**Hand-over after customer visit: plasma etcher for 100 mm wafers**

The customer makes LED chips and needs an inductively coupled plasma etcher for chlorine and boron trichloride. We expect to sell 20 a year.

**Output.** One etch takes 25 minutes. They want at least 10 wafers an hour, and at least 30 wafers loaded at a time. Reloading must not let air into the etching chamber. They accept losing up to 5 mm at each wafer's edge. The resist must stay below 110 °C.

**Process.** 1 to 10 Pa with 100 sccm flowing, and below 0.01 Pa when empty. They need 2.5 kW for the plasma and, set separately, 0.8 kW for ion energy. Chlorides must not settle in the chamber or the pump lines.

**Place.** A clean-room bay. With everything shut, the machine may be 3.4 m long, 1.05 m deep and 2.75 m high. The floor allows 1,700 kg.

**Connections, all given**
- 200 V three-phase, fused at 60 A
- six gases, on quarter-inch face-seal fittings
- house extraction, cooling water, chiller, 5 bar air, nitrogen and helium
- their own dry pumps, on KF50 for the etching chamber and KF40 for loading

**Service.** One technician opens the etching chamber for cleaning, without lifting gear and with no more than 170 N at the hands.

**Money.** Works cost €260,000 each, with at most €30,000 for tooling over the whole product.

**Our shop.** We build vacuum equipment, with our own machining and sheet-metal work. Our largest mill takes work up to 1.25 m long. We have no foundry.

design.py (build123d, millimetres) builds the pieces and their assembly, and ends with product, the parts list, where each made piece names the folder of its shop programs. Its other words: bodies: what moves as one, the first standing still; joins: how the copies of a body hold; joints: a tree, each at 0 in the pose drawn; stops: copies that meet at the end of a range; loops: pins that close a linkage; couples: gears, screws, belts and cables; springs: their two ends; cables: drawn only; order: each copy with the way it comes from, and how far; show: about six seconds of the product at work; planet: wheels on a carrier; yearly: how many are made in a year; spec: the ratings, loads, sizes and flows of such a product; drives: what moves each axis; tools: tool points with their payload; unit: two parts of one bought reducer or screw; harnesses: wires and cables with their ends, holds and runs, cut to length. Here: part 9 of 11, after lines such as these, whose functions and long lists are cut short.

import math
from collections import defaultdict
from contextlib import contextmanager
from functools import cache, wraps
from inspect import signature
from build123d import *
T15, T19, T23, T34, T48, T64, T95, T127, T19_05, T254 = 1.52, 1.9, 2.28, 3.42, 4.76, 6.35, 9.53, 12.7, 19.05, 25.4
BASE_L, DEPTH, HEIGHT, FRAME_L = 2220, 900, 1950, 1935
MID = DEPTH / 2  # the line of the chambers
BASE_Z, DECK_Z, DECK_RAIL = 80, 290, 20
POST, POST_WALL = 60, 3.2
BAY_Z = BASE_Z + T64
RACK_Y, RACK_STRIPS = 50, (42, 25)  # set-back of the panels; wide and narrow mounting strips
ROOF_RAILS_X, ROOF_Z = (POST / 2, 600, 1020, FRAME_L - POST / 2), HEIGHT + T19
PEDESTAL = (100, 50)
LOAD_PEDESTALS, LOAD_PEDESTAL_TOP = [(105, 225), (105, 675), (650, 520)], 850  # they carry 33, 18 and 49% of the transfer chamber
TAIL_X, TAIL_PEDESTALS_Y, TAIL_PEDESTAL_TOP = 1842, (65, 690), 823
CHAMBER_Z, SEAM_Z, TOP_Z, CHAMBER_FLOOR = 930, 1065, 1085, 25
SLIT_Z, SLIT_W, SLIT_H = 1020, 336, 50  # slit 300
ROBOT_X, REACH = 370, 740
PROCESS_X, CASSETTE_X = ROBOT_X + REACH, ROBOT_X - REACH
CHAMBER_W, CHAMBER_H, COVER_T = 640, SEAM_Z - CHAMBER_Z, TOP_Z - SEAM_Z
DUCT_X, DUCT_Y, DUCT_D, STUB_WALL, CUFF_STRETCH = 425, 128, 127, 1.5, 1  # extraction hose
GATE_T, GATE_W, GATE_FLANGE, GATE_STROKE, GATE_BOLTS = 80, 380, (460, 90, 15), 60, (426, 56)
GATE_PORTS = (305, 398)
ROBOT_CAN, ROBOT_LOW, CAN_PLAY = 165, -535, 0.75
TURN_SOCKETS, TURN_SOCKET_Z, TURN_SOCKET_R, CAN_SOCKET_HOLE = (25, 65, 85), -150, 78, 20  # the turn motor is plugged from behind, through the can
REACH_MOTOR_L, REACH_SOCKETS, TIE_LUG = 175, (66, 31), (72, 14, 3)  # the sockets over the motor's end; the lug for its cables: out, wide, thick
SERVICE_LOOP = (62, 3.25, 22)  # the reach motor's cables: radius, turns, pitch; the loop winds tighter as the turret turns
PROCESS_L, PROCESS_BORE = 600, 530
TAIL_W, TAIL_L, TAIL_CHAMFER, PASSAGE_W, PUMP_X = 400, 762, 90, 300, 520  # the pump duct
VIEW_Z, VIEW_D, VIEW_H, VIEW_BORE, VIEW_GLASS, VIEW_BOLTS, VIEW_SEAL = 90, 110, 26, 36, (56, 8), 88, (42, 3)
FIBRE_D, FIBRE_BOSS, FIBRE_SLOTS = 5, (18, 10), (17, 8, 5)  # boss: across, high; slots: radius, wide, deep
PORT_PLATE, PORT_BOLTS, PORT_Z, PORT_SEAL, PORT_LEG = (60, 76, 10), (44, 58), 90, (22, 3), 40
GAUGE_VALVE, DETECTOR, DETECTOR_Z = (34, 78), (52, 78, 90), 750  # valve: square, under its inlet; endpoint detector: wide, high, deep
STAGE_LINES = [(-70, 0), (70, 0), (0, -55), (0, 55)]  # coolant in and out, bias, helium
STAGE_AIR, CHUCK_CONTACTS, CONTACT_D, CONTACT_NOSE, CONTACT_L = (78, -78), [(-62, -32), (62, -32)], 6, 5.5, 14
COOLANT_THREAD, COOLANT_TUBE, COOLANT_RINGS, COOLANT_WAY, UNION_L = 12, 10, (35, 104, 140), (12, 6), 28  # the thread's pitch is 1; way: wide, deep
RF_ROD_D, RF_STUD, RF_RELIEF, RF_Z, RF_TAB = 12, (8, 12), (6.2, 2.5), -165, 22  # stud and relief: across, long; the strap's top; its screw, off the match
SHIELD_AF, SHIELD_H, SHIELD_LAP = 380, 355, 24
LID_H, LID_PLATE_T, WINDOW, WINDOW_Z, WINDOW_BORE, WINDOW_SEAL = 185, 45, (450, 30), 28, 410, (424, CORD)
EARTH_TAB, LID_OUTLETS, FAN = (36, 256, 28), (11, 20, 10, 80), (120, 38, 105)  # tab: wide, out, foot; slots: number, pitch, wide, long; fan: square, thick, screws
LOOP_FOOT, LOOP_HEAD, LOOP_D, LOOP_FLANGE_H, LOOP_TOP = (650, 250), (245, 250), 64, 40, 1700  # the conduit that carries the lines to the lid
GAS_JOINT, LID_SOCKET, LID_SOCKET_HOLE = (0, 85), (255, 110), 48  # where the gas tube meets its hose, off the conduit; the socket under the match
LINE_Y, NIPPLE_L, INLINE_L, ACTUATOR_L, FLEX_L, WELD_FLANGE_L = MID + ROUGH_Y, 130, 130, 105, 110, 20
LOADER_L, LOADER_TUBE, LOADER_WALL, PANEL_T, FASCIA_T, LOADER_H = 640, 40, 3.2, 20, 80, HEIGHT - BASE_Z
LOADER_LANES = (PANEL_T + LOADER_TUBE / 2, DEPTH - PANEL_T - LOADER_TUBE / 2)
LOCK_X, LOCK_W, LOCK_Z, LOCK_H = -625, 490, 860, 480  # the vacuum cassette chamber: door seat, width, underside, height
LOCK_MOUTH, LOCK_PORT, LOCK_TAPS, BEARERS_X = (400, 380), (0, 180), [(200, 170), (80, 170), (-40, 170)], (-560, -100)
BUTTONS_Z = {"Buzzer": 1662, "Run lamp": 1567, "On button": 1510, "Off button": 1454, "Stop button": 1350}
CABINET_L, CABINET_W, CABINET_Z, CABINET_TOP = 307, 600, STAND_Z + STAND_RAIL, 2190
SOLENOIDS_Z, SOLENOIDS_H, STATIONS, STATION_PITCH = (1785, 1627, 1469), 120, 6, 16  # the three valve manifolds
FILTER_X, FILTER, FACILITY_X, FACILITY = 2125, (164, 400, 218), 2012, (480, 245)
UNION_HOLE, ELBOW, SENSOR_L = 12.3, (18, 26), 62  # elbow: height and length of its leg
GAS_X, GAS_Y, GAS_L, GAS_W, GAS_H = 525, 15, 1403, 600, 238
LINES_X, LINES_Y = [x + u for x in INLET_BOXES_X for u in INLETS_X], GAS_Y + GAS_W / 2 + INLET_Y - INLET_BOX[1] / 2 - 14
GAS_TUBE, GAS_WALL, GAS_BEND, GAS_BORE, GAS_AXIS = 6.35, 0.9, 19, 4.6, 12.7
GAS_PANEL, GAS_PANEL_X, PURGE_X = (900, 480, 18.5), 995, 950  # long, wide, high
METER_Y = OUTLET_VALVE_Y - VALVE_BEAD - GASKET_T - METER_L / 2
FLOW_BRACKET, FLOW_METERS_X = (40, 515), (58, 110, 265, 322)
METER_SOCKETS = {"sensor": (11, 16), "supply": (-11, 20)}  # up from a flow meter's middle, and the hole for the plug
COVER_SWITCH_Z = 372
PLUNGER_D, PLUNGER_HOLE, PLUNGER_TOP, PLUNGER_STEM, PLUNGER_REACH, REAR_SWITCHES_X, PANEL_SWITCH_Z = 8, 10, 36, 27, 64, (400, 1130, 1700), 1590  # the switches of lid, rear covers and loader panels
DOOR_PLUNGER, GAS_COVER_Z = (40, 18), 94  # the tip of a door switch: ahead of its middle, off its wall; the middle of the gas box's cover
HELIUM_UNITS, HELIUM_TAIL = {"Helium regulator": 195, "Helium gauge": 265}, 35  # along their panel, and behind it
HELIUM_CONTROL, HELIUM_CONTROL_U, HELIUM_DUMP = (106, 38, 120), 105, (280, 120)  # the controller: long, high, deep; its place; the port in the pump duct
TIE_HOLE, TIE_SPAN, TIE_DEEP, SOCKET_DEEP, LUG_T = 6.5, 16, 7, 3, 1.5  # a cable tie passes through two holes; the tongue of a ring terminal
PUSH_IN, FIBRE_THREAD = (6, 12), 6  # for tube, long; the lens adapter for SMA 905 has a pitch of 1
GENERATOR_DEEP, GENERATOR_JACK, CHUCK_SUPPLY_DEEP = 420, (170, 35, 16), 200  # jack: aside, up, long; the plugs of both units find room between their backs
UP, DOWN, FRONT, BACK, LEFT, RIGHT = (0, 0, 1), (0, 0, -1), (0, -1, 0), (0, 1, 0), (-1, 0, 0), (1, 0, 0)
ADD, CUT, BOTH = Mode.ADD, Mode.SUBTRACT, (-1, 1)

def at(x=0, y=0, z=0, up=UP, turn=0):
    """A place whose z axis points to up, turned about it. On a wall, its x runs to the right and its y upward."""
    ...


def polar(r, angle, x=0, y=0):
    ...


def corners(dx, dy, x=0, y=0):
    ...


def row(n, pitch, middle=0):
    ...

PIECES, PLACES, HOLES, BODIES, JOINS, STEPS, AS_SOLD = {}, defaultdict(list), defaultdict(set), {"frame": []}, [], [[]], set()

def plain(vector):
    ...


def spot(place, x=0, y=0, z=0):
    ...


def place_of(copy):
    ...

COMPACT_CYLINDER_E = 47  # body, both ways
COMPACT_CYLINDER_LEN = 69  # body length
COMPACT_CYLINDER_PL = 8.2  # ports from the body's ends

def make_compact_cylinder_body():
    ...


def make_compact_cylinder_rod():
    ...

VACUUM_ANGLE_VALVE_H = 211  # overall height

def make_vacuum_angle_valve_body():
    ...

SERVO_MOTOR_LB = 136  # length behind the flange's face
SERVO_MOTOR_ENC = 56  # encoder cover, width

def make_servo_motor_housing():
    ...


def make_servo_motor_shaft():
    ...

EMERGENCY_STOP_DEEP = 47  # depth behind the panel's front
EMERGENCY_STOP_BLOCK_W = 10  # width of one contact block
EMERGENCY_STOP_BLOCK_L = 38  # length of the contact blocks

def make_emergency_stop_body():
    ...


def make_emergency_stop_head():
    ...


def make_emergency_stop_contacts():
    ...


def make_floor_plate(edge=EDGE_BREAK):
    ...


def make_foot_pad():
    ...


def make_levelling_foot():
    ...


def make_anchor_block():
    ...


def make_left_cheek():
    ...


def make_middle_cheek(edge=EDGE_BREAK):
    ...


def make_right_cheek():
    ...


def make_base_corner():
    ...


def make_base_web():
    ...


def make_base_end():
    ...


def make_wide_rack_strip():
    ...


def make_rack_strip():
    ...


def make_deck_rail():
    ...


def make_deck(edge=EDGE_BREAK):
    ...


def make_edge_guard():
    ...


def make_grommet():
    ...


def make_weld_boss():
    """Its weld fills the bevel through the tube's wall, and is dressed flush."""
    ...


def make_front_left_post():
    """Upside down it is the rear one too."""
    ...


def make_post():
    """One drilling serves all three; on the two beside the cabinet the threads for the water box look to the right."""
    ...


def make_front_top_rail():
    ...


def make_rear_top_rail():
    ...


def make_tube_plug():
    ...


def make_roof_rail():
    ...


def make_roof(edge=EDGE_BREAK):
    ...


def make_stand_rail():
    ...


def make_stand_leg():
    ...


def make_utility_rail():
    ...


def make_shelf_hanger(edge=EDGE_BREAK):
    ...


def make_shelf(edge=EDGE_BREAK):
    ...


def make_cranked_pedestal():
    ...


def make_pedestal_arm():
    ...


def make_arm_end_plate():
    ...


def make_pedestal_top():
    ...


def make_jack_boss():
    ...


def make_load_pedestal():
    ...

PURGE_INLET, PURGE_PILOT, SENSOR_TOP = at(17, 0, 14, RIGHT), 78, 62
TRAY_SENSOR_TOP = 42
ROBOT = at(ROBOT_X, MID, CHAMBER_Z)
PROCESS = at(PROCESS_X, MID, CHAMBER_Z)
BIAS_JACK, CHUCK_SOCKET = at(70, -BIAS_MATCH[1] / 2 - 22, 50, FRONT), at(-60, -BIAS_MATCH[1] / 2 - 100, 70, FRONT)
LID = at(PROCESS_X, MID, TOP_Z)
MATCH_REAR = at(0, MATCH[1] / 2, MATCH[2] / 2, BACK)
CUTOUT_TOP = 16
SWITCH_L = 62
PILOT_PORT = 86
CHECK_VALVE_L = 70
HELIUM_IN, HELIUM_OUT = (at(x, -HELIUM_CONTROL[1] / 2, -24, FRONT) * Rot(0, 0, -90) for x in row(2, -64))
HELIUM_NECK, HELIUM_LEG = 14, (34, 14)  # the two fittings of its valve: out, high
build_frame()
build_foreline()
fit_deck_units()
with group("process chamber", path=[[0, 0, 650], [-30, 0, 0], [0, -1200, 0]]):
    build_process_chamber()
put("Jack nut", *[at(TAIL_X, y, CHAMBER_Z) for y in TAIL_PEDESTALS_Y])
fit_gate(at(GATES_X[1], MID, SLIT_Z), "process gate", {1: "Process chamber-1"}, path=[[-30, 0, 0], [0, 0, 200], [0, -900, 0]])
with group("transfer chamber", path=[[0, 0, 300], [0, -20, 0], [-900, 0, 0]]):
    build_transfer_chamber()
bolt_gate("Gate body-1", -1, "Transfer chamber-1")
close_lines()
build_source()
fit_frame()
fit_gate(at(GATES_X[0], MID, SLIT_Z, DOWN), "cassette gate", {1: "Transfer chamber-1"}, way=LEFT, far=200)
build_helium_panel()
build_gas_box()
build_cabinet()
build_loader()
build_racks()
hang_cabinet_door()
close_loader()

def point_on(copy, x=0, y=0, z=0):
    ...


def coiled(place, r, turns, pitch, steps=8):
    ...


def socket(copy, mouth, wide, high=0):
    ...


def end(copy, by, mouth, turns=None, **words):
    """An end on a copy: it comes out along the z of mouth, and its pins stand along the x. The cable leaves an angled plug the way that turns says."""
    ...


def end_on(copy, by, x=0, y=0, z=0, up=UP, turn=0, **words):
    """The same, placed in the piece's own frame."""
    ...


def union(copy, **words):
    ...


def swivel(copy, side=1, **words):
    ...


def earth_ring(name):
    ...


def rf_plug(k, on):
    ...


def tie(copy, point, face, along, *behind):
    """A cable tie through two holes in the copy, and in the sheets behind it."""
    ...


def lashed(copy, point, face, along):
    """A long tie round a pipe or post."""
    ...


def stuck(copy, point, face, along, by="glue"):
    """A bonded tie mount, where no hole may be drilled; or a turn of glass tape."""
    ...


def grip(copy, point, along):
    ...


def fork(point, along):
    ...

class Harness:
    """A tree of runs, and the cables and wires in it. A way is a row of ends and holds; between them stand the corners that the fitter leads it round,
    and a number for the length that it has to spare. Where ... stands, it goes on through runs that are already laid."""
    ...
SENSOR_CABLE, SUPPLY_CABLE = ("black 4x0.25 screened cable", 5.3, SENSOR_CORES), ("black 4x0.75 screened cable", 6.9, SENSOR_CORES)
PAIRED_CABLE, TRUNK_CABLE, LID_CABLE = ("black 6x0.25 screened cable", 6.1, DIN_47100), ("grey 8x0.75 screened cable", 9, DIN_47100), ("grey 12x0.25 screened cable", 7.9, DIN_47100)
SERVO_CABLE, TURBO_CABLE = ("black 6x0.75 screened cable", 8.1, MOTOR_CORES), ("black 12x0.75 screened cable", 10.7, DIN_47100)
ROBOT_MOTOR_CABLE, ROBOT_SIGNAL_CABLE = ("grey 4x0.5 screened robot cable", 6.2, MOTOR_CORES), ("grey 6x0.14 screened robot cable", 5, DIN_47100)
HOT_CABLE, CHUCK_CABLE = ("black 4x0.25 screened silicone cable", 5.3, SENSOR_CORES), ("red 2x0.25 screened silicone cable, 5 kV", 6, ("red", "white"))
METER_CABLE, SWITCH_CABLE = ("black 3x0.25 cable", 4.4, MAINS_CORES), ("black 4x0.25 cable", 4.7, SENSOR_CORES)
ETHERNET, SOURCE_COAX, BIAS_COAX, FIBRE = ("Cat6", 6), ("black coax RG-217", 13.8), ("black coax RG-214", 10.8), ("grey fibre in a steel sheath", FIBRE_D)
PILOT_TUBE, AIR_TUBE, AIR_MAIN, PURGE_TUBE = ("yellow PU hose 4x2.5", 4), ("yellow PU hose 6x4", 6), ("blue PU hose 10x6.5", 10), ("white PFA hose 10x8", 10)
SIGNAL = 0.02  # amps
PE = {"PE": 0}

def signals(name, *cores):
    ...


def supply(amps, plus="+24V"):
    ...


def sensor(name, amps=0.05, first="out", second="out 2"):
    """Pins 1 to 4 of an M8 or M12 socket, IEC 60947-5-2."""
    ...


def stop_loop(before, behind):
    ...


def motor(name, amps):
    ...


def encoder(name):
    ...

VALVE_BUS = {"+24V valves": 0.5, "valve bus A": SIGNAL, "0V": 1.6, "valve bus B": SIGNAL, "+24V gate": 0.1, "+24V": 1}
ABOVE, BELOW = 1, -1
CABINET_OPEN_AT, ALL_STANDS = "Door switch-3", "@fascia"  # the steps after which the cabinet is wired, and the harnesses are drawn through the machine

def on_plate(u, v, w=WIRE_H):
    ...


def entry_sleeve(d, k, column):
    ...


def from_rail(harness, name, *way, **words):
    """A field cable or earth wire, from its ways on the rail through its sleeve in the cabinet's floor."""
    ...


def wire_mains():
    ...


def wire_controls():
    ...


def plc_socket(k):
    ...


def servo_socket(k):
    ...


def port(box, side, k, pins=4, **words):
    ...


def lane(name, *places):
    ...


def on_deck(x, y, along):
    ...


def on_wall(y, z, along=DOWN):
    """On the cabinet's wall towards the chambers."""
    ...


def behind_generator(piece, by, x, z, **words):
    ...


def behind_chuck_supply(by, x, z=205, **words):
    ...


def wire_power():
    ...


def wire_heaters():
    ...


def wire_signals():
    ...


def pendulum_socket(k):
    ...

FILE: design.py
def stop_contacts(k):
    copy = f"Emergency stop contacts-{k}"
    return end_on(copy, "screw", z=-EMERGENCY_STOP_DEEP, up=DOWN, pins={str(pin): point_on(copy, x, y, -EMERGENCY_STOP_DEEP) for pin, (x, y) in enumerate(corners(EMERGENCY_STOP_BLOCK_W, EMERGENCY_STOP_BLOCK_L - 10), 1)})


# ======================================================================== wiring: chambers, lid and robot
def wire_pump_duct():
    harness = Harness("Pump duct", ALL_STANDS)
    wall = harness.lay(*[on_wall(115, z) for z in (1120, 860, 600)])
    beam = harness.lay(wall[0], (1915, 130, 1000), stuck("Tail beam-1", (1830, 170, CHAMBER_Z), UP, LEFT))[-1]

    def from_box(k):
        return port(1, "right", k), (1911 - 3 * k, 100, row(5, 22, 1310)[k]), (1921, 112, 1215), wall[0], ...

    for k, (cores, *way) in enumerate((
            (sensor("duct gauge", 0.1), beam, (1740, 165, 960), (1650, 175, 1160), end_on("Duct gauge-1", "M12 4", z=74, turns=RIGHT)),
            (sensor("duct pressure"), beam, (1740, 200, 925), (1672, 218, 925), end_on("Pressure switch-1", "M8 4", 0, -16, 22, FRONT)),
            (sensor("pendulum", first="shut", second="open"), wall[2], (1900, 140, 470), (1835, 250, 470), end("Pendulum valve body-1", "M12 4", pendulum_socket(1))),
            (supply(0.45) | signals("pump fan", "stall"), wall[2], (1905, 130, 500), (1830, 185, 480), (1760, 278, 520), end_on("Fan-1", "lead", FAN[0] / 2, -45, 19, RIGHT)))):
        harness.cable(SENSOR_CABLE, cores, *from_box(k), *way)
    harness.cable(SWITCH_CABLE, stop_loop(2, 3), *from_box(4), wall[2], (1915, 120, 420), tie("Tail pedestal-1", (TAIL_X, 95, 350), BACK, LEFT), (1796, 108, 355), (1788, 20, COVER_SWITCH_Z),
                  end_on("Cover switch-2", "lead", -12, 0, 15, LEFT))


def wire_stage():
    Harness("Bias line", ALL_STANDS).cable(BIAS_COAX, {}, rf_plug(2, "Bias generator-1"), (1318, 300, 211), (1060, 300, 190), tie("Floor plate-1", (1040, 480, BAY_Z), UP, BACK), (1020, 640, 100), (1030, 650, 390),
                                           on_deck(1140, 490, (0.75, -0.66, 0)), (1274, 370, 340), (1274, 210, 430), rf_plug(4, "Bias match-1"))
    Harness("Bias match", ALL_STANDS).cable(PAIRED_CABLE, supply(1) | signals("bias match", "A", "B"), behind_generator("Bias generator", "D-sub 9", 1380, 165), (1380, 330, 165), (1110, 330, 160),
                                            tie("Floor plate-1", (1085, 490, BAY_Z), UP, BACK), (1055, 625, 100), (1060, 625, 335), on_deck(1165, 515, (0.75, -0.66, 0)), (1310, 390, 340), (1312, 235, 450),
                                            end("Bias match-1", "M12 4", at(1312, 235, 580, DOWN)))
    poles = {"chuck +1500V": 0.002, "chuck -1500V": 0.002}
    Harness("Chuck line", ALL_STANDS).cable(CHUCK_CABLE, poles, behind_chuck_supply("push-pull 2", 570, 220), 30, (580, 345, 225), (660, 268, 225), (770, 268, 215), (775, 222, 260), (790, 222, 345), on_deck(960, 215, RIGHT),
                                            (1080, 250, 305), (1144, 265, 455), end("Bias match-1", "push-pull 2", place_of("Bias match-1") * CHUCK_SOCKET, turns=BACK))
    rod = STAGE_LINES[2][1]
    for k, (s, contact, pole) in enumerate(zip(BOTH, CHUCK_CONTACTS, poles), 1):
        Harness(f"Chuck lead {k}", "@stage shield").wires(0.5, "red PTFE 5 kV", {pole: poles[pole]}, end("Bias match-1", "lead", PROCESS * at(12 * s, 10 - SHIELD_AF / 2, RF_Z + 14, BACK)),
                                                          spot(PROCESS, 8 * s, rod, RF_Z + 14), stuck("RF rod-1", spot(PROCESS, 6 * s, rod, -70), (s, 0, 0), UP, "tape"), spot(PROCESS, 8 * s, rod, 6), spot(PROCESS, *contact, 6),
                                                          end_on(f"Chuck contact-{k}", "solder", z=CONTACT_L), dressed=True, cover="red sleeve")
    Harness("Endpoint fibre", "Endpoint detector-1").cable(FIBRE, {}, end_on("Fibre flange-1", "SMA", z=VIEW_H + FIBRE_BOSS[1]), (1100, 868, 1015), (945, 858, 925), 8, detector_socket("SMA", ABOVE, 25))


def detector_socket(by, side, out):
    wide, high, deep = DETECTOR
    return end_on("Endpoint detector-1", by, -wide / 2 - 2, side * (high / 2 + out), -deep / 3, (0, side, 0))


def wire_lid():
    """The conduit arches from the pump duct to the lid, and bends with it; coaxial cable, control cable and earth leave it by a tee over the lid."""
    lid = Harness("Lid loop", ALL_STANDS)
    foot, head = (grip(f"Loop flange-{k}", point_on(f"Loop flange-{k}", z=LOOP_FLANGE_H - 10), UP) for k in (1, 2))
    tee = fork(point_on("Loop flange-2", z=130), DOWN)
    r = (LOOP_FOOT[0] - LOOP_HEAD[0]) / 2
    arch = at(head.point.X + r, head.point.Y, LOOP_TOP - r, FRONT)
    lid.lay(foot, *[spot(arch, *polar(r / math.cos(math.pi / 12), angle)) for angle in row(6, 30, 90)], tee, head, cover="black conduit 48")
    lid.cable(SOURCE_COAX, {}, rf_plug(1, "Source generator-1"), (555, 290, 211), (780, 290, 205), tie("Floor plate-1", (780, 500, BAY_Z), UP, BACK), (780, 680, 130), (900, 680, 195), (1060, 690, 345), on_deck(1270, 690, RIGHT),
              (1420, 690, 375), (1801, 730, 400), tie("Helium panel-1", (1801, 720 + T23, 683), BACK, UP), foot, ..., tee, (1340, 715, 1315), (990, 768, 1342), 12, rf_plug(3, "Source match-1"))
    lid.cable(LID_CABLE, {"+24V match": 1, "0V": 1, "+24V fans": 0.9, "0V fans": 0.9} | signals("source match", "A", "B") | signals("lock", "out", "back", "out 2", "back 2"), port(1, "left", 0, 12),
              on_wall(460, 1130, (0, 0.7, -0.7)), (1905, 620, 990), (1790, 690, 970), foot, ..., tee, (1345, 675, 1330), end("Source match-1", "D-sub 15", place_of("Source match-1") * MATCH_REAR * Pos(-215, 10), turns=LEFT))
    lid.wires(6, "", PE, earth_ring("chamber to lid"), (1880, 600, 1020), (1790, 690, 1000), foot, ..., tee, (1320, 690, 1330), (1235, 700, 1290), earth_ring("lid"))
    lid.cable(("corrugated 316L gas hose 10x6", 10), {}, end_on("Loop bracket-1", "weld", *GAS_JOINT, up=DOWN), *[point_on("Loop bracket-1", 0, y, -60) for y in (GAS_JOINT[1], 0)], foot, ..., head,
              union("Tube union-4", after="Tube union-4"))

    inner, (x, y) = Harness("Lid inside", "Lid cut-out-1"), (PROCESS_L / 2 - T95, CHAMBER_W / 2 - T95)
    plug = end("Source match-1", "D-sub 15", LID * at(*LID_SOCKET, LID_H + T48, DOWN, 90))
    front, rear = ([*[stuck("Lid hinge wall-1", spot(LID, x, v, z), LEFT, BACK) for v, z in first], spot(LID, x - 12, s * (y - 10), 110), *[stuck(wall, spot(LID, u, s * y, 110), (0, -s, 0), LEFT) for u in (150, -90)]]
                   for s, wall, first in ((-1, "Lid front wall-1", ((-40, 55), (-175, 110))), (1, "Lid rear wall-1", ((195, 100),))))
    inner.cable(HOT_CABLE, signals("lock", "cut-out", "back"), plug, 25, front[0], (1370, 300, 1200), end_on("Lid cut-out-1", "lead", z=CUTOUT_TOP))
    inner.cable(HOT_CABLE, supply(0.45, "+24V fans") | signals("coil fan 1", "stall"), plug, *front, (850, 148, 1160), end_on("Fan-3", "lead", FAN[0] / 2, 40, 25, RIGHT), pin=3)
    inner.cable(HOT_CABLE, supply(0.45, "+24V fans") | signals("coil fan 2", "stall"), plug, 25, *rear, (850, 752, 1160), end_on("Fan-2", "lead", -FAN[0] / 2, 40, 25, LEFT), pin=6)
    inner.cable(HOT_CABLE, signals("lock", "out", "cut-out", "out 2", "back 2"), plug, *rear, (930, 700, 1235), end_on("Plunger switch-1", "lead", z=PLUNGER_TOP), pin=9)


def wire_robot():
    robot = Harness("Robot", "Grommet-6")
    deck = robot.lay(on_deck(590, 160, BACK), on_deck(590, 350, BACK), on_deck(500, 440, LEFT))
    middle, (r, turns, pitch) = TURN_SOCKETS[1], SERVICE_LOOP

    def can(angle, z, side, along):
        return tie("Robot can-1", (*polar(ROBOT_CAN / 2 - STUB_WALL * (side < 0), angle, ROBOT_X, MID), z), (*polar(side, angle), 0), along)

    def plug(k):
        x = row(5, 27, 90)[k]
        return end_on("Robot controller-1", "D-sub 25", x, 60, turn=90, fitted_in_place=True), point_on("Robot controller-1", x, 35, 122 - 6 * k), (600, 36 + 6 * k, 300), deck[0], ...

    outside = robot.lay(deck[-1], (430, 470, 305), (410, 535, 380), *[can(middle, z, 1, UP) for z in (470, 640)])
    for k, (angle, kind, by, cores) in enumerate(zip(TURN_SOCKETS, (ROBOT_MOTOR_CABLE, *[ROBOT_SIGNAL_CABLE] * 2), ("M12 power 4", "M12 8", "M12 4"),
                                                     (motor("turn", 1.6), encoder("turn"), sensor("turn limit", first="low", second="high")))):
        robot.cable(kind, cores, *plug(k), outside[-1], end("Turn motor case-1", by, ROBOT * Rot(0, 0, angle) * at(TURN_SOCKET_R, 0, TURN_SOCKET_Z, RIGHT), turns=DOWN, after="@robot can"))
    motor_end = place_of("Reach motor case-1") * Pos(0, 0, -REACH_MOTOR_L)
    lug = tie("Reach motor case-1", spot(motor_end, 0, TIE_SPAN / 2 + TIE_HOLE - TIE_LUG[0], TIE_LUG[2]), UP, LEFT)
    helix = coiled(motor_end * at(z=8, up=DOWN, turn=90), r / math.cos(math.pi / 8), turns, pitch)
    loop = robot.lay(deck[-1], (ROBOT_X, MID, 300), (ROBOT_X, MID, 425), (ROBOT_X - 15, MID - 55, 435), can(180, helix[-1][2], -1, BACK), *helix[-2:0:-1], lug, cover="spiral")
    for k, (z, kind, by, cores) in enumerate(zip(REACH_SOCKETS, (ROBOT_MOTOR_CABLE, ROBOT_SIGNAL_CABLE), ("M12 power 4", "M12 8"), (motor("reach", 1.6), encoder("reach"))), 3):
        robot.cable(kind, cores, *plug(k), loop[-1], *[spot(motor_end, 62, y, 8 + (z - 8) * share) for y, share in ((-58, 0.2), (62, 0.85))], end("Reach motor case-1", by, motor_end * at(0, 39, z, BACK), turns=RIGHT))


# ======================================================================== wiring: air, roof and gas box
def manifold_port(k, by, v):
    """On the rear side of valve manifold k: bus and air come in below, and go on above."""
    return air_port(f"Valve manifold-{k}", -55, v, 15, LEFT) if by == "fitting" else end_on(f"Valve manifold-{k}", by, -55, v, 15, LEFT)


def air_port(copy, *place):
    socket(copy, place_of(copy) * at(*place), AIR_MAIN[1])
    return end_on(copy, "fitting", *place)


def wire_valves():
    valves = Harness("Valves", ALL_STANDS)
    gather = [fork((1795, 335, 1590), UP), fork((1795, 350, 1740), UP), fork((1855, 430, 1868), (0.5, 0.85, 0))]
    roof = valves.lay(*gather, *[tie("Roof rail-4", (ROOF_RAILS_X[-1], y, HEIGHT - POST), DOWN, BACK) for y in (560, 740)])
    post = valves.lay(roof[-1], (1857, 800, 1868), (1857, 860, 1850), *[lashed("Post-2", (FRAME_L - POST, DEPTH - POST + 20, z), LEFT, DOWN) for z in (1720, 1430, 1140, 850, 570)])[1:]
    deck = valves.lay(post[-1], (1859, 865, 310), (1730, 850, 308), on_deck(1650, 822, LEFT), (1560, 846, 381), (1420, 846, 381), (1345, 830, 315), *[on_deck(x, 795, LEFT) for x in (1270, 1060, 880, 730, 500, 250)])[1:]
    stage = valves.lay(deck[1], (1200, 780, 335), (1215, 690, 350), on_deck(1235, 590, FRONT))[-1]
    pins = valves.lay(stage, (1215, 470, 330), point_on("Grommet-5", z=160), point_on("Grommet-5"), fork(point_on("Grommet-5", z=-178), UP))[-1]
    front = valves.lay(stage, (1250, 500, 320), (1310, 355, 500), stuck("Shield front-1", (1288, 359.3, 640), (*polar(1, -45), 0), UP), (1330, 320, 700), fork((1385, 200, 720), FRONT))[-1]
    gate = valves.lay(deck[3], (770, 810, 312), (780, 884, 330), *[tie("Cranked pedestal-2", (830, 875, z), BACK, UP) for z in (440, 620)], (790, 884, 690), stuck("Cranked pedestal-2", (805, 845, 780), LEFT, UP), (740, 740, 950),
                      stuck("Gate body-1", point_on("Gate body-1", 0, GATE_W / 2, 85), BACK, UP), (730, 690, 1200))[-1]
    corner = valves.lay(deck[-1], (60, 810, 315), *[tie("Front left post-2", (POST / 2, DEPTH - POST, z), FRONT, UP) for z in (450, 850, 1200)])[1:]
    cassette = valves.lay(deck[-1], (200, 780, 305), on_deck(200, 600, FRONT), on_deck(130, 360, (-0.5, -0.87, 0)), tie("Load pedestal-1", (85, 250, 500), BACK, UP))[-1]

    def fitting(copy, *place):
        return end_on(copy, "fitting", *place)

    def cylinder(z):
        return pins, point_on("Compact cylinder body-1", 0, -110, z), end_on("Compact cylinder body-1", "fitting", 0, -COMPACT_CYLINDER_E / 2 - PUSH_IN[1], z, FRONT, after="Compact cylinder body-1")

    tubes = [  # from the top station down
        cylinder(COMPACT_CYLINDER_PL), cylinder(COMPACT_CYLINDER_LEN - COMPACT_CYLINDER_PL),
        (front, (1385, 105, 740), (1340, 45, 960), (1292, 45, 1140), (1292, 90, 1140), fitting("Vent valve-1", 0, 0, 84)),
        *[(gate, (730, 690, 1200), (730, 600, SLIT_Z + z), fitting("Gate body-1", 0, 56, z, BACK)) for z in GATE_PORTS],
        (deck[5], (430, 770, 315), (400, 700, 450), fitting("Vacuum angle valve body-2", 0, 0, VACUUM_ANGLE_VALVE_H)),
        *[(cassette, (50, 290, SLIT_Z - z), fitting("Gate body-2", 0, 56, z, BACK)) for z in GATE_PORTS],
        (deck[1], (1215, 770, 330), (1270, 735, 470), stuck("Vacuum angle valve body-1", (1322, 659, 610), BACK, UP), (1322, 680, 700), (1322, 628, 705), fitting("Vacuum angle valve body-1", 0, 0, VACUUM_ANGLE_VALVE_H)),
        (front, (1375, 40, 742), point_on("Roughing valve-2", ACTUATOR_L + 55, 0, INLINE_L / 2), fitting("Roughing valve-2", ACTUATOR_L, 0, INLINE_L / 2, RIGHT)),
        (deck[4], (680, 770, 305), (685, 600, 330), *[tie("Load pedestal-3", (680, 545, z), BACK, UP) for z in (450, 690)], (720, 545, 780), (715, 440, 790), (570, 300, 750), (570, LINE_Y, 742),
         fitting("Roughing valve-1", ACTUATOR_L, 0, INLINE_L / 2, RIGHT)),
        (corner[0], (0, 790, 550), (-370, 630, 540), fitting("Vacuum angle valve body-3", 0, 0, VACUUM_ANGLE_VALVE_H)),
        (deck[-1], (190, 780, 310), *[tie("Load pedestal-2", (155, 675, z), RIGHT, UP) for z in (450, 700)], (190, 630, 790), fitting("Purge valve-1", 0, 0, PURGE_PILOT)),
        (corner[-1], (20, 800, 1350), (-80, 690, 1490), (-128, 620, 1490), fitting("Purge valve-2", 0, 0, PURGE_PILOT)),
        (post[2], (1830, 850, 960), (1680, 790, 830), (1565, 700, 840), fitting("Gauge valve-1", 0, -GAUGE_VALVE[1] - 12, PORT_LEG, FRONT)),
        (post[3], (1840, 850, 640), (1775, 770, 510), (1769, 696, 510), end("Helium controller-1", "fitting", place_of("Helium controller-1") * HELIUM_OUT * Pos(0, 0, HELIUM_NECK + PURGE_PILOT)))]
    for k, way in enumerate(tubes):
        manifold, station = divmod(k, STATIONS)
        valves.cable(AIR_TUBE, {}, fitting(f"Valve manifold-{manifold + 1}", -45, row(STATIONS, -STATION_PITCH)[station], 44), gather[2 - manifold], ..., *way)

    wall, below, *_ = valves.lay(on_wall(495, 1205), on_wall(495, 1020), (1910, 540, 920), (1880, 790, 930), (1857, 860, 930), post[3])
    valves.cable(SENSOR_CABLE, sensor("helium", 0.25, "flow", "set"), port(1, "left", 1), (1915, 490, 1290), wall, below, on_wall(495, 800), (1880, 550, 700),
                 end_on("Helium controller-1", "D-sub 9", z=-HELIUM_CONTROL[2] - 6, up=DOWN, turns=RIGHT))
    valves.cable(SENSOR_CABLE, sensor("endpoint", 0.15), port(1, "left", 2), (1915, 500, 1310), wall, ..., deck[2], (970, 810, 312), (920, 884, 330), tie("Cranked pedestal-2", (880, 875, 440), BACK, UP), (925, 882, 540), detector_socket("M12 4", BELOW, 10))
    valves.cable(SENSOR_CABLE, sensor("process gate", first="shut", second="open"), port(1, "left", 3), (1915, 510, 1332), wall, ..., gate, (740, 690, 1200), (745, 580, 1370), end_on("Gate body-1", "M8 4", 15, 38.5, 350, BACK))
    valves.cable(SENSOR_CABLE, sensor("pins", first="down", second="up"), port(1, "face", 4), (1815, 299, 1285), (1830, 430, 1295), (1900, 490, 1280), wall, ..., pins,
                 *[point_on("Compact cylinder body-1", *p, 35) for p in ((10, -105), (75, -50), (75, 0))], end_on("Compact cylinder body-1", "lead", COMPACT_CYLINDER_E / 2 - 0.3, 0, 35, RIGHT))
    rear = valves.lay(roof[-1], (1850, 780, 1880), *[tie("Rear top rail-1", (x, DEPTH - POST / 2, HEIGHT - POST), DOWN, LEFT) for x in (1810, 1520, 1240, 880, 510)])[1:]
    for k, x in enumerate(REAR_SWITCHES_X[::-1]):
        valves.cable(SENSOR_CABLE, stop_loop(3 + k, 4 + k), port(1, "face", k), (1805, row(4, -32.5, 250)[k], 1340), gather[0], ..., rear[2 * k], (x + 65, 860, 1880), (x + 60, 755, 1895), (x, 755, 1920),
                     end_on(f"Plunger switch-{4 - k}", "lead", z=PLUNGER_TOP))

    Harness("Valve bus 3", ALL_STANDS).cable(PAIRED_CABLE, VALVE_BUS, port(1, "left", 4, 8), 20, manifold_port(3, "M12 8", -40))
    for k in (2, 1):
        Harness(f"Valve bus {k}", ALL_STANDS).cable(PAIRED_CABLE, VALVE_BUS, manifold_port(k + 1, "M12 8", 40), manifold_port(k, "M12 8", -40))
        a, b = manifold_port(k + 1, "fitting", 15), manifold_port(k, "fitting", -15)
        Harness(f"Air link {k}", ALL_STANDS).cable(AIR_MAIN, {}, a, *[plain(s.point + s.way * 110) for s in (a, b)], b)
    Harness("Air inlet", ALL_STANDS).cable(AIR_MAIN, {}, swivel("Swivel elbow-5", after="Swivel elbow-5"), stuck("Cabinet roof-1", (2028, 520, CABINET_TOP), UP, BACK), (2024, 645, 2215), (2018, 645, 2130),
                                           *[on_cabinet_rear(2015, z, DOWN) for z in (2040, 1720)], (2010, 635, 1480), air_port("Air unit-1", 55, 0, 35, RIGHT))
    Harness("Air main", ALL_STANDS).cable(AIR_MAIN, {}, air_port("Air unit-1", -55, 0, 35, LEFT), (2222, 635, 1480), (2222, 625, 1640), on_cabinet_rear(2110, 1640, LEFT), (2015, 650, 1620), (1905, 640, 1500), (1905, 560, 1465),
                                          on_wall(470, 1454, FRONT), manifold_port(3, "fitting", -15))


def on_cabinet_rear(x, z, along):
    return tie("Cabinet shell-1", (x, CABINET_W, z), BACK, along)


def wire_roof():
    roof, rear = Harness("Water flow", ALL_STANDS), DEPTH - POST
    box = roof.lay(*[tie("Water box-1", (2135, rear - T19, z), FRONT, UP) for z in (780, 900, 1020)], fork((2150, 785, 1230), UP))
    way = roof.lay(box[-1], *[tie("Post-3", (BASE_L - POST / 2, rear, z), FRONT, UP) for z in (1400, 1780)], (2190, 830, 1920), tie("Rear top rail-1", (2060, rear, 1920), FRONT, LEFT), (1960, 810, 1965),
                   *[tie("Roof-1", (x, 780, ROOF_Z), UP, LEFT) for x in (1830, 1480, 1130, 780, 480)], *[tie("Roof-1", (380, y, ROOF_Z), UP, FRONT) for y in (620, 300)])
    for k, start in enumerate((0, 0, 1, 3), 1):
        plug = end_on(f"Flow sensor-{k}", "M8 4", 30, 0, 38, RIGHT)
        roof.cable(SENSOR_CABLE, sensor(f"flow {k}", first="pulse", second="temperature"), plug, (2135, 790, plug.point.Z), box[start], ..., way[-1], (FLOW_METERS_X[k - 1], 160, 2060),
                   end_on(f"Flow meter-{k}", "M8 4", 0, METER_SOCKETS["sensor"][0], up=DOWN))


def wire_gas_box():
    box, pilot, inside = "Gas box-1", "Pilot manifold-1", GAS_Y + GAS_W - T19
    x, y, z = point_on("Grommet-8")

    def strip(by, u, side):
        return air_port(pilot, u, side * 122, 30) if by == "fitting" else end_on(pilot, by, u, side * 122, 30, fitted_in_place=True)

    feed = Harness("Gas box feed", ALL_STANDS)
    wall = feed.lay(on_wall(460, 1846, BACK), (1925, 660, 1846), on_cabinet_rear(1965, 1960, UP), (1965, 650, 2050), *[stuck(box, (u, inside + T19, 2050), BACK, LEFT) for u in (1870, 1690)],
                    (1610, 720, 2075), (x, 720, z + 4), (x, 520, z + 4), *[stuck(box, (u, inside, 2140), FRONT, LEFT) for u in (1400, 1160)])
    feed.cable(PAIRED_CABLE, VALVE_BUS, manifold_port(1, "M12 8", 40), wall[0], ..., wall[-1], (1050, 560, 2150), (1045, 382, 2140), strip("M12 8", 5, 1))
    feed.cable(AIR_MAIN, {}, manifold_port(1, "fitting", 15), wall[0], ..., wall[-1], (1075, 570, 2140), (1075, 382, 2120), strip("fitting", 35, 1))
    feed.cable(SENSOR_CABLE, signals("exhaust", "out", "back"), end_on("Exhaust switch-1", "M8 4", z=44, turns=RIGHT), (1930, 690, 2122), (1940, 650, 2055), wall[2], ..., wall[-1], (1025, 560, 2155), (1020, 382, 2140), strip("M12 4", -20, 1))
    feed.cable(PURGE_TUBE, {}, swivel("Swivel elbow-8", after="Swivel elbow-8"), stuck("Facility panel-1", (FACILITY_X, 450, 2400), RIGHT, BACK), (2025, 660, 2400), (1980, 670, 2070), wall[2], ..., wall[-1],
               (900, 570, 2150), (880, 270, 2060), point_on("Purge check valve-1", z=150), end_on("Purge check valve-1", "fitting", z=CHECK_VALVE_L))

    tubes = Harness("Pilot tubes", "@gas panel")
    root = fork((995, 440, 2095), BACK)
    mounts = {}
    for places, ahead, along in ((LINES_X[2::-1], 85, LEFT), (LINES_X[3:], -60, RIGHT)):
        mounts |= zip(places, tubes.lay(root, (995, 590, 2085), *[stuck(box, (u + ahead, inside, 2080), FRONT, along) for u in places])[1:])
    valves = [*[f"Gas valve-{n + 1}" for n in range(len(PLACES["Gas valve"]))], "Line valve-1"]
    for valve, v in zip(valves, row(len(valves), STATION_PITCH)):
        head = end_on(valve, "fitting", z=PILOT_PORT)
        u, w, aside = head.point.X, head.point.Y, head.point.X + 42
        line = min(LINES_X, key=lambda x: abs(x - u))
        if u == PURGE_X:
            way = root, (u, w + 20, 2100)
        elif w > METER_Y:
            way = mounts[line], (u, 585, 2090), (u, w, 2100)
        else:  # past the flow controller
            way = mounts[line], (aside, 605, 2080), stuck("Gas panel-1", (aside, METER_Y, point_on("Flow controller-1")[2]), UP, FRONT), (aside, w + 30, 1990), (aside, w, 2105), (u, w, 2105)
        tubes.cable(PILOT_TUBE, {}, end_on(pilot, "fitting", -45, v, 44), point_on(pilot, -45, v, 119), root, ..., *way, head)
    left = tubes.lay(mounts[LINES_X[0]], (535, 600, 2095), *[stuck(box, (GAS_X + T19, w, 2110), RIGHT, FRONT) for w in (480, 200)])[-1]
    for k, u in ((1, -20), (2, 5)):
        tubes.cable(SENSOR_CABLE, signals(f"gas cover {k}", "out", "back"), strip("M12 4", u, -1), point_on(pilot, u, -122, 135), root, ..., left,
                    *([(535, 130, 2055)] if k == 1 else [(560, 150, 2150), (562, 130, 2270), 10]), end_on(f"Door switch-{k}", "lead", -12, 0, DOOR_PLUNGER[1], LEFT))
    for name, u, chain in (("left", -45, (3, 2, 1)), ("right", 40, (4, 5, 6))):
        harness, plugs = Harness(f"Flow controllers {name}", "@gas panel"), [end_on(f"Flow controller-{k}", "D-sub 9", z=128) for k in chain]
        cores = supply(0.45) | signals("gas bus", "A", "B")
        harness.cable(SENSOR_CABLE, cores, strip("M12 4", u, -1), point_on(pilot, u, -122, 240), plain(plugs[0].point + Vector(0, 0, 75)), plugs[0])
        for a, b in zip(plugs, plugs[1:]):
            harness.cable(SENSOR_CABLE, cores, a, *[plain(plug.point + plug.way * 65) for plug in (a, b)], b)


# ======================================================================== hoses
# Nitrogen 2 bar, helium 1 bar and water 3 bar at the facility panel; coolant 3 bar from the chiller at the water box. Plastic tube and hoses insulate the stage.
WATER_HOSE, COOLANT_HOSE, NITROGEN_HOSE, GAS_HOSE = ("blue PU hose 10x6.5", 10), ("black rubber hose 10x6", COOLANT_TUBE), ("red PU hose 10x6.5", 10), ("white PFA hose 1/4 inch", GAS_TUBE)

def wire_hoses():
    facility = Harness("Facility hoses", ALL_STANDS)
    top, *_, low = facility.lay(fork((2032, 630, 2295), BACK), (2050, 720, 2290), (2058, 690, 2150), *[on_cabinet_rear(2058, z, DOWN) for z in (2020, 1850)], (2100, 790, 1700), fork((2140, 765, 1370), DOWN))
    for k, kind, *way in ((3, WATER_HOSE, (2168, 775, 1250), (2168, 770, 1090), tie("Water box-1", (2180, 640 + T19, 950), BACK, DOWN), (2196, 672, 820), end_on("Flow sensor-3", "fitting", z=SENSOR_L)),
                          (6, WATER_HOSE, (2190, 750, 1260), (2195, 755, 1140), (2195, 680, 1140), end_on("Flow sensor-4", "fitting", z=SENSOR_L)),
                          (7, PURGE_TUBE, (2110, 748, 1275), (2110, 748, 1190), swivel("Swivel elbow-1")), (4, NITROGEN_HOSE, (2110, 780, 1275), swivel("Swivel tee-2"))):
        inlet = swivel(f"Swivel elbow-{k}", after=f"Swivel elbow-{k}")
        knee = inlet.point + inlet.way * 40
        facility.cable(kind, {}, inlet, *[plain(knee), (knee.X, 530, knee.Z)] * (k > 4), top, ..., low, *way)
    Harness("Nitrogen link", ALL_STANDS).cable(NITROGEN_HOSE, {}, swivel("Swivel tee-2", -1), swivel("Swivel elbow-2"))

    hoses = Harness("Utility hoses", ALL_STANDS)
    wall = hoses.lay(*[on_cabinet_rear(1975, z, DOWN) for z in (920, 690)])
    pipe = hoses.lay(wall[-1], (1970, 650, 560), (1965, 799, 450), *[lashed("Load foreline-1", (x, 799, 427), UP, LEFT) for x in (1850, 1600, 1320, 1050, 780, 560)])[1:]
    floor = hoses.lay(fork((790, 720, 260), DOWN), (790, 720, 170), (650, 710, 170), *[tie("Floor plate-1", (648, y, BAY_Z), UP, FRONT) for y in (580, 470)])

    def generator_port(x, z):
        return (648, 420, z), (640, 372, z), (x, 372, z), end("Source generator-1", "fitting", at(x, DEPTH - RACK_Y - GENERATOR_DEEP, z, FRONT))

    def turbo_port(side):
        return end("Turbo pump case-1", "fitting", at(PROCESS_X + PUMP_X + 145 * side, MID, 480, (side, 0, 0)))

    def under_stage(x, y):
        return stuck("Shield floor-1", (PROCESS_X + x, 625, 575), DOWN, FRONT), (PROCESS_X + x, MID + y + 60, 515), (PROCESS_X + x, MID + y, 510)

    hoses.cable(WATER_HOSE, {}, union("Bulkhead fitting-5"), wall[1], (1965, 625, 590), (1895, 610, 500), (1890, MID, 480), turbo_port(1))
    hoses.cable(WATER_HOSE, {}, turbo_port(-1), (1330, MID, 480), (1090, 530, 400), on_deck(920, 590, LEFT), (830, 640, 350), (790, 710, 350), floor[0], ..., floor[-1], *generator_port(560, 165))
    hoses.lay(pipe[3], (900, 770, 470), (795, 725, 400), floor[0])
    hoses.cable(WATER_HOSE, {}, union("Bulkhead fitting-6"), wall[0], ..., floor[-1], *generator_port(500, 150))
    for k, (x, _) in zip((1, 2), STAGE_LINES):
        hoses.cable(COOLANT_HOSE, {}, union(f"Bulkhead fitting-{k + 2}"), (2000, 700, 560 + 40 * k), (1990, 799, 450 + 12 * k), pipe[0], ..., pipe[2], (PROCESS_X + x, 790, 470), *under_stage(x, 0),
                    union(f"Bulkhead fitting-{k}", after=f"Bulkhead fitting-{k}"))
    turns = [stuck("Load pedestal-2", (x, LOAD_PEDESTALS[1][1] - PEDESTAL[1] / 2, 705), FRONT, UP) for x in row(5, -TIE_SPAN, 97)]
    coil = [item for turn in turns[:-1] for item in (turn, *coiled(at(*turn.point, turn=-15) * at(140, -5, 0, BACK), 142, 1, -4)[1:-1])]  # its spare length
    hoses.cable(NITROGEN_HOSE, {}, union("Bulkhead fitting-7"), (2005, 790, 660), (2005, 805, 445), pipe[0], ..., pipe[-1], (470, 780, 460), (380, 620, 520), (135, 638, 560), *coil, turns[-1], (62, 640, 800), (45, 633, 916), swivel("Swivel tee-1", -1))
    Harness("Cassette nitrogen", ALL_STANDS).cable(NITROGEN_HOSE, {}, swivel("Swivel tee-1", after="Swivel tee-1"), (254, 633, 916), (250, 660, 845), (225, 728, 870), stuck("Transfer chamber-1", (130, 728, CHAMBER_Z), DOWN, LEFT), (-15, 725, 915),
                                                   stuck("Lock back-1", (-30, 684, 1180), RIGHT, UP), (10, 675, 1300), (5, 655, 1356), swivel("Swivel elbow-9"))
    hoses.cable(GAS_HOSE, {}, union("Gas bulkhead-2"), (1985, 760, 1030), (1975, 620, 1020), wall[0], ..., wall[1], (1960, 620, 560), (1900, 620, 320), on_deck(1780, 620, LEFT), on_deck(1560, 560, (-0.7, -0.7, 0)),
                on_deck(*polar(95, 45, 1270, 270), (*polar(1, 135), 0)), *coiled(at(1270, 270, 296, turn=45), 103, 2.875, 6.5)[1:], (1372, 300, 450), stuck("Bias match-1", (1328, 255, 620), RIGHT, UP), (1375, 150, 710), (1356, 94, 820), union("Tube union-3"))

    def tail(copy):
        return end_on(copy, "fitting", z=-HELIUM_TAIL, up=DOWN)

    def tail_side(copy, side):
        return end_on(copy, "fitting", 10 * side, 0, 12 - HELIUM_TAIL, (side, 0, 0))

    hoses.cable(GAS_HOSE, {}, union("Gas bulkhead-1"), (1975, 640, 1180), wall[0], (1960, 625, 820), (1880, 635, 745), (1647, 630, 735), (1647, 640, 683), tail("Helium regulator-1"))
    Harness("Helium link", ALL_STANDS).cable(GAS_HOSE, {}, tail_side("Helium regulator-1", 1), tail_side("Helium gauge-1", -1))
    Harness("Helium feed", ALL_STANDS).cable(GAS_HOSE, {}, tail("Helium gauge-1"), (1577, 650, 683), (1577, 650, 590), (1705, 696, 585), end("Helium controller-1", "fitting", place_of("Helium controller-1") * HELIUM_IN * Pos(0, 0, 20)))
    hoses.cable(GAS_HOSE, {}, end("Helium controller-1", "fitting", place_of("Helium controller-1") * HELIUM_OUT * at(HELIUM_LEG[0], 0, HELIUM_NECK + HELIUM_LEG[1], RIGHT)), (1760, 625, 620), (1700, 660, 520), (1700, 790, 470),
                pipe[1], ..., pipe[2], (PROCESS_X, 780, 490), *under_stage(*STAGE_LINES[3]), union("Tube union-2", after="Tube union-2"))


# ======================================================================== wiring: loader
def wire_loader():
    shelf_z = point_on("Computer shelf-1")[2]

    def shelf(x, y, along, side=DOWN):
        return tie("Computer shelf-1", (x, y, shelf_z + T23 * (side == UP)), side, along)

    def dock(k, z):
        return tie(f"Dock post-{k}", (-LOADER_TUBE / 2, LOADER_LANES[k - 1] + (LOADER_TUBE / 2 if k == 1 else -LOADER_TUBE / 2), z), BACK if k == 1 else FRONT, UP)

    def computer(by, y, z=1790, **words):
        return end("Computer-1", by, at(-335, y, z, RIGHT), **words)

    feed = Harness("Loader feed", ALL_STANDS)
    drop, *_, inlet = feed.lay(fork((2088, 322, 240), DOWN), *lane("loader", 1930, 1795, 1550, 1300, 1050, 780, 500, 220), (90, 322, 236), fork((-50, 335, 236), (-0.87, 0.5, 0)))
    post = feed.lay(inlet, (-100, 400, 210), tie("Loader cross rail-3", (-LOADER_TUBE / 2, 620, BASE_Z + LOADER_TUBE), UP, BACK), (-20, 830, 135), *[dock(2, z) for z in (330, 610, 900, 1180, 1440)])[1:]
    top = feed.lay(post[-1], (-110, 790, 1640), (-130, 780, 1760), shelf(-215, 780, LEFT, UP))[-1]
    from_rail(feed, "loader earth", drop, ..., post[0], (-50, 760, 165), earth_ring("loader"))
    from_rail(feed, "computer", drop, ..., top, computer("C13", 800, 1775))
    from_rail(feed, "loader", drop, ..., post[-1], (-100, 790, 1640), shelf(-260, 720, (-0.7, -0.7, 0)), shelf(-378, 490, FRONT), port(2, "foot", 0))
    feed.cable(ETHERNET, {}, plc_socket(1), on_plate(-145, -28, 140), on_plate(-65, -110, 100), *[tie("Mounting plate-1", on_plate(-60, v, 0), RIGHT, DOWN) for v in (-230, -310)], on_plate(-40, -390, 100), (2100, 360, 560),
               entry_sleeve(ETHERNET[1], 3, 6), drop, ..., top, computer("RJ45", 750, 1775, fitted_in_place=True))
    feed.cable(SERVO_CABLE, motor("elevator", 2.8) | {"brake +": 0.35, "brake -": 0.35}, end_on("Servo drive-1", "pluggable 5.08 6", -11, -10, 170, turn=90, fitted_in_place=True), on_plate(-141, -270, 245), on_plate(-100, -420, 215), (2110, 290, 600),
               entry_sleeve(SERVO_CABLE[1], 3, 3), drop, ..., inlet, (-140, 400, 280), (-170, 520, 435), end_on("Servo motor housing-1", "M17 6", 0, 39, -0.55 * SERVO_MOTOR_LB, BACK, turns=RIGHT))
    feed.cable(PAIRED_CABLE, encoder("elevator"), servo_socket(0), on_plate(-122, -304.5, 245), on_plate(-50, -430, 190), (2105, 335, 580),
               entry_sleeve(PAIRED_CABLE[1], 3, 5), drop, ..., inlet, (-150, 400, 260), (-200, 513, 399), end_on("Servo motor housing-1", "M12 8", 0, 39, 0.45 * SERVO_MOTOR_ENC - SERVO_MOTOR_LB, BACK, turns=RIGHT))

    screen = Harness("Computer", ALL_STANDS)
    way = screen.lay(shelf(-215, 580, RIGHT, UP), (-140, 580, 1775), (-140, 540, 1690), shelf(-240, 540, LEFT))
    screen.cable(ETHERNET, {}, computer("RJ45", 545, 1775), way[0], ..., way[-1], (-340, 520, 1715), port(2, "foot", 1))
    back = screen.lay(way[-1], (-370, 545, 1700), shelf(-470, 480, LEFT))[-1]
    for kind, near, far, y, u in ((("HDMI cable", 6), "HDMI", "HDMI", 580, -70), (("USB cable", 4), "USB-A", "USB-B", 615, -110)):
        screen.cable(kind, {}, computer(near, y, 1775), way[0], ..., back, 20, end_on("Monitor-1", far, u, 105, up=DOWN))
    Harness("Monitor supply", ALL_STANDS).cable(SUPPLY_CABLE, supply(1), port(2, "left", 2), shelf(-520, 300, LEFT), end_on("Monitor-1", "barrel", 80, 105, up=DOWN))

    fascia = Harness("Fascia", ALL_STANDS)
    plug, levels = port(2, "face", 4, 12), [*BUTTONS_Z.values(), 1150]
    loom = fascia.lay(shelf(-520, 440, BACK), (-520, 500, 1690), stuck("Computer shelf-1", (-500, 700, shelf_z), DOWN, BACK), (-540, 815, 1730),
                      *[stuck("Loader post-2", (LOADER_TUBE - LOADER_L - 8, DEPTH - PANEL_T - LOADER_TUBE, z + 25), FRONT, DOWN) for z in levels], cover="braid")
    fascia.lay(plug, (-379, 335, 1620), (-510, 370, 1680), loom[0], cover="braid")
    for k, piece in enumerate(list(BUTTONS_Z)[:-1]):
        fascia.wires(0.25, "blue", {piece.lower(): 0.1 if k < 2 else SIGNAL, "0V" if k < 2 else "+24V": 0.1 if k < 2 else SIGNAL}, plug, ..., loom[2 + k], (-600, 810, levels[k]),
                     end_on(piece + "-1", "screw", z=-45, up=DOWN, pitch=10), pin=1 + 2 * k)
    fascia.wires(0.25, "orange", stop_loop(8, 9), plug, ..., loom[-2], (-595, 810, levels[-2]), stop_contacts(2), pin=9)
    fascia.cable(SENSOR_CABLE, {"+24V": 0.05, "load door 2": SIGNAL, "0V": 0.05, "load door 1": SIGNAL}, port(2, "left", 0), (-515, 344, 1715), loom[0], ..., loom[-1], (-610, 830, 1100), end_on("Proximity switch-3", "lead", z=SWITCH_L))

    rear = Harness("Loader rear", ALL_STANDS)
    first = shelf(-285, 500, BACK)
    rear.cable(SENSOR_CABLE, stop_loop(7, 8), port(2, "foot", 4), 6, first, (-250, 540, 1680), (-60, 700, 1600), (-20, 740, PANEL_SWITCH_Z), end_on("Plunger switch-6", "lead", z=PLUNGER_TOP))
    rear.cable(SENSOR_CABLE, sensor("cassette vacuum"), port(2, "foot", 3), first, (-260, 550, 1670), (-248, 620, 1600), end_on("Vacuum sensor-2", "M8 4", z=SENSOR_TOP))

    sensors = Harness("Loader sensors", ALL_STANDS)
    gather, *post = sensors.lay(shelf(-210, 170, FRONT), (-150, 90, 1690), (-70, 80, 1540), *[dock(1, z) for z in (1440, 1180, 900)])
    lock = sensors.lay(post[-1], (-30, 80, 800), tie("Loader bearer-1", (BEARERS_X[1], 260, LOCK_Z - LOADER_TUBE), DOWN, BACK))[-1]
    under = sensors.lay(post[-1], (-20, 75, 820), (0, 160, 800), (170, 170, 880), *[stuck("Transfer chamber-1", (x, 260, CHAMBER_Z), DOWN, RIGHT) for x in (260, 500)])[1:]
    sensors.cable(SENSOR_CABLE, stop_loop(6, 7), port(2, "face", 2), (-314, 275, 1600), (-215, 240, 1620), gather, (-170, 110, 1700), (-40, 170, 1620), (-20, 150, PANEL_SWITCH_Z), end_on("Plunger switch-5", "lead", z=PLUNGER_TOP))
    sensors.cable(SENSOR_CABLE, sensor("transfer vacuum"), port(2, "face", 3), (-281, 275, 1605), (-205, 250, 1630), gather, ..., under[-1], (620, 280, 900), (600, 450, 870), (550, 540, 790), (550, 598, 790), end_on("Vacuum sensor-1", "M8 4", z=SENSOR_TOP))
    for k, (cores, *way) in enumerate((
            *[(sensor(f"elevator limit {n}"), lock, (-100, 400, 790), (-115, 499, point_on(f"Proximity switch-{n}")[2]), end_on(f"Proximity switch-{n}", "lead", z=SWITCH_L)) for n in (1, 2)],
            (sensor("cassette gate", first="shut", second="open"), lock, (-90, 330, 780), (-20, 330, 670), end_on("Gate body-2", "M8 4", 15, 38.5, 350, BACK)),
            (sensor("tray 1"), under[-1], (570, 270, 890), (570, 310, 830), (570, 355, 830), end_on("Tray sensor-1", "lead", z=TRAY_SENSOR_TOP)),
            (sensor("tray 2"), post[-1], (-20, 75, 820), (0, 160, 790), (180, 170, 800), tie("Load pedestal-1", (155, 225, 800), RIGHT, BACK), (170, 545, 820), end_on("Tray sensor-2", "lead", z=TRAY_SENSOR_TOP)))):
        sensors.cable(SENSOR_CABLE, cores, port(2, "right", k), (-170, row(5, -22, 300)[k], 1715), gather, ..., *way)


for wiring in (wire_mains, wire_controls, wire_power, wire_heaters, wire_signals, wire_pump_duct, wire_stage, wire_lid, wire_robot, wire_valves, wire_roof, wire_gas_box, wire_hoses, wire_loader):
    wiring()

if __name__ == "__main__":
    assembly = Compound(children=[
        *[place * make_compact_cylinder_body() for place in PLACES["Compact cylinder body"]],  # Compact cylinder body
        *[place * make_compact_cylinder_rod() for place in PLACES["Compact cylinder rod"]],  # Compact cylinder rod
        *[place * make_vacuum_angle_valve_body() for place in PLACES["Vacuum angle valve body"]],  # Vacuum angle valve body
        *[place * make_servo_motor_housing() for place in PLACES["Servo motor housing"]],  # Servo motor housing
        *[place * make_servo_motor_shaft() for place in PLACES["Servo motor shaft"]],  # Servo motor shaft
        *[place * make_emergency_stop_body() for place in PLACES["Emergency stop body"]],  # Emergency stop body
        *[place * make_emergency_stop_head() for place in PLACES["Emergency stop head"]],  # Emergency stop head
        *[place * make_emergency_stop_contacts() for place in PLACES["Emergency stop contacts"]],  # Emergency stop contacts
        *[place * make_floor_plate() for place in PLACES["Floor plate"]],  # Floor plate
        *[place * make_foot_pad() for place in PLACES["Foot pad"]],  # Foot pad
        *[place * make_levelling_foot() for place in PLACES["Levelling foot"]],  # Levelling foot
        *[place * make_anchor_block() for place in PLACES["Anchor block"]],  # Anchor block
        *[place * make_left_cheek() for place in PLACES["Left cheek"]],  # Left cheek
        *[place * make_middle_cheek() for place in PLACES["Middle cheek"]],  # Middle cheek
        *[place * make_right_cheek() for place in PLACES["Right cheek"]],  # Right cheek
        *[place * make_base_corner() for place in PLACES["Base corner"]],  # Base corner
        *[place * make_base_web() for place in PLACES["Base web"]],  # Base web
        *[place * make_base_end() for place in PLACES["Base end"]],  # Base end
        *[place * make_wide_rack_strip() for place in PLACES["Wide rack strip"]],  # Wide rack strip
        *[place * make_rack_strip() for place in PLACES["Rack strip"]],  # Rack strip
        *[place * make_deck_rail() for place in PLACES["Deck rail"]],  # Deck rail
        *[place * make_deck() for place in PLACES["Deck"]],  # Deck
        *[place * make_edge_guard() for place in PLACES["Edge guard"]],  # Edge guard
        *[place * make_grommet() for place in PLACES["Grommet"]],  # Grommet
        *[place * make_weld_boss() for place in PLACES["Weld boss"]],  # Weld boss
        *[place * make_front_left_post() for place in PLACES["Front left post"]],  # Front left post
        *[place * make_post() for place in PLACES["Post"]],  # Post
        *[place * make_front_top_rail() for place in PLACES["Front top rail"]],  # Front top rail
        *[place * make_rear_top_rail() for place in PLACES["Rear top rail"]],  # Rear top rail
        *[place * make_tube_plug() for place in PLACES["Tube plug"]],  # Tube plug
        *[place * make_roof_rail() for place in PLACES["Roof rail"]],  # Roof rail
        *[place * make_roof() for place in PLACES["Roof"]],  # Roof
        *[place * make_stand_rail() for place in PLACES["Stand rail"]],  # Stand rail
        *[place * make_stand_leg() for place in PLACES["Stand leg"]],  # Stand leg
        *[place * make_utility_rail() for place in PLACES["Utility rail"]],  # Utility rail
        *[place * make_shelf_hanger() for place in PLACES["Shelf hanger"]],  # Shelf hanger
        *[place * make_shelf() for place in PLACES["Shelf"]],  # Shelf
        *[place * make_cranked_pedestal() for place in PLACES["Cranked pedestal"]],  # Cranked pedestal
        *[place * make_pedestal_arm() for place in PLACES["Pedestal arm"]],  # Pedestal arm
        *[place * make_arm_end_plate() for place in PLACES["Arm end plate"]],  # Arm end plate
        *[place * make_pedestal_top() for place in PLACES["Pedestal top"]],  # Pedestal top
        *[place * make_jack_boss() for place in PLACES["Jack boss"]],  # Jack boss
        *[place * make_load_pedestal() for place in PLACES["Load pedestal"]],  # Load pedestal
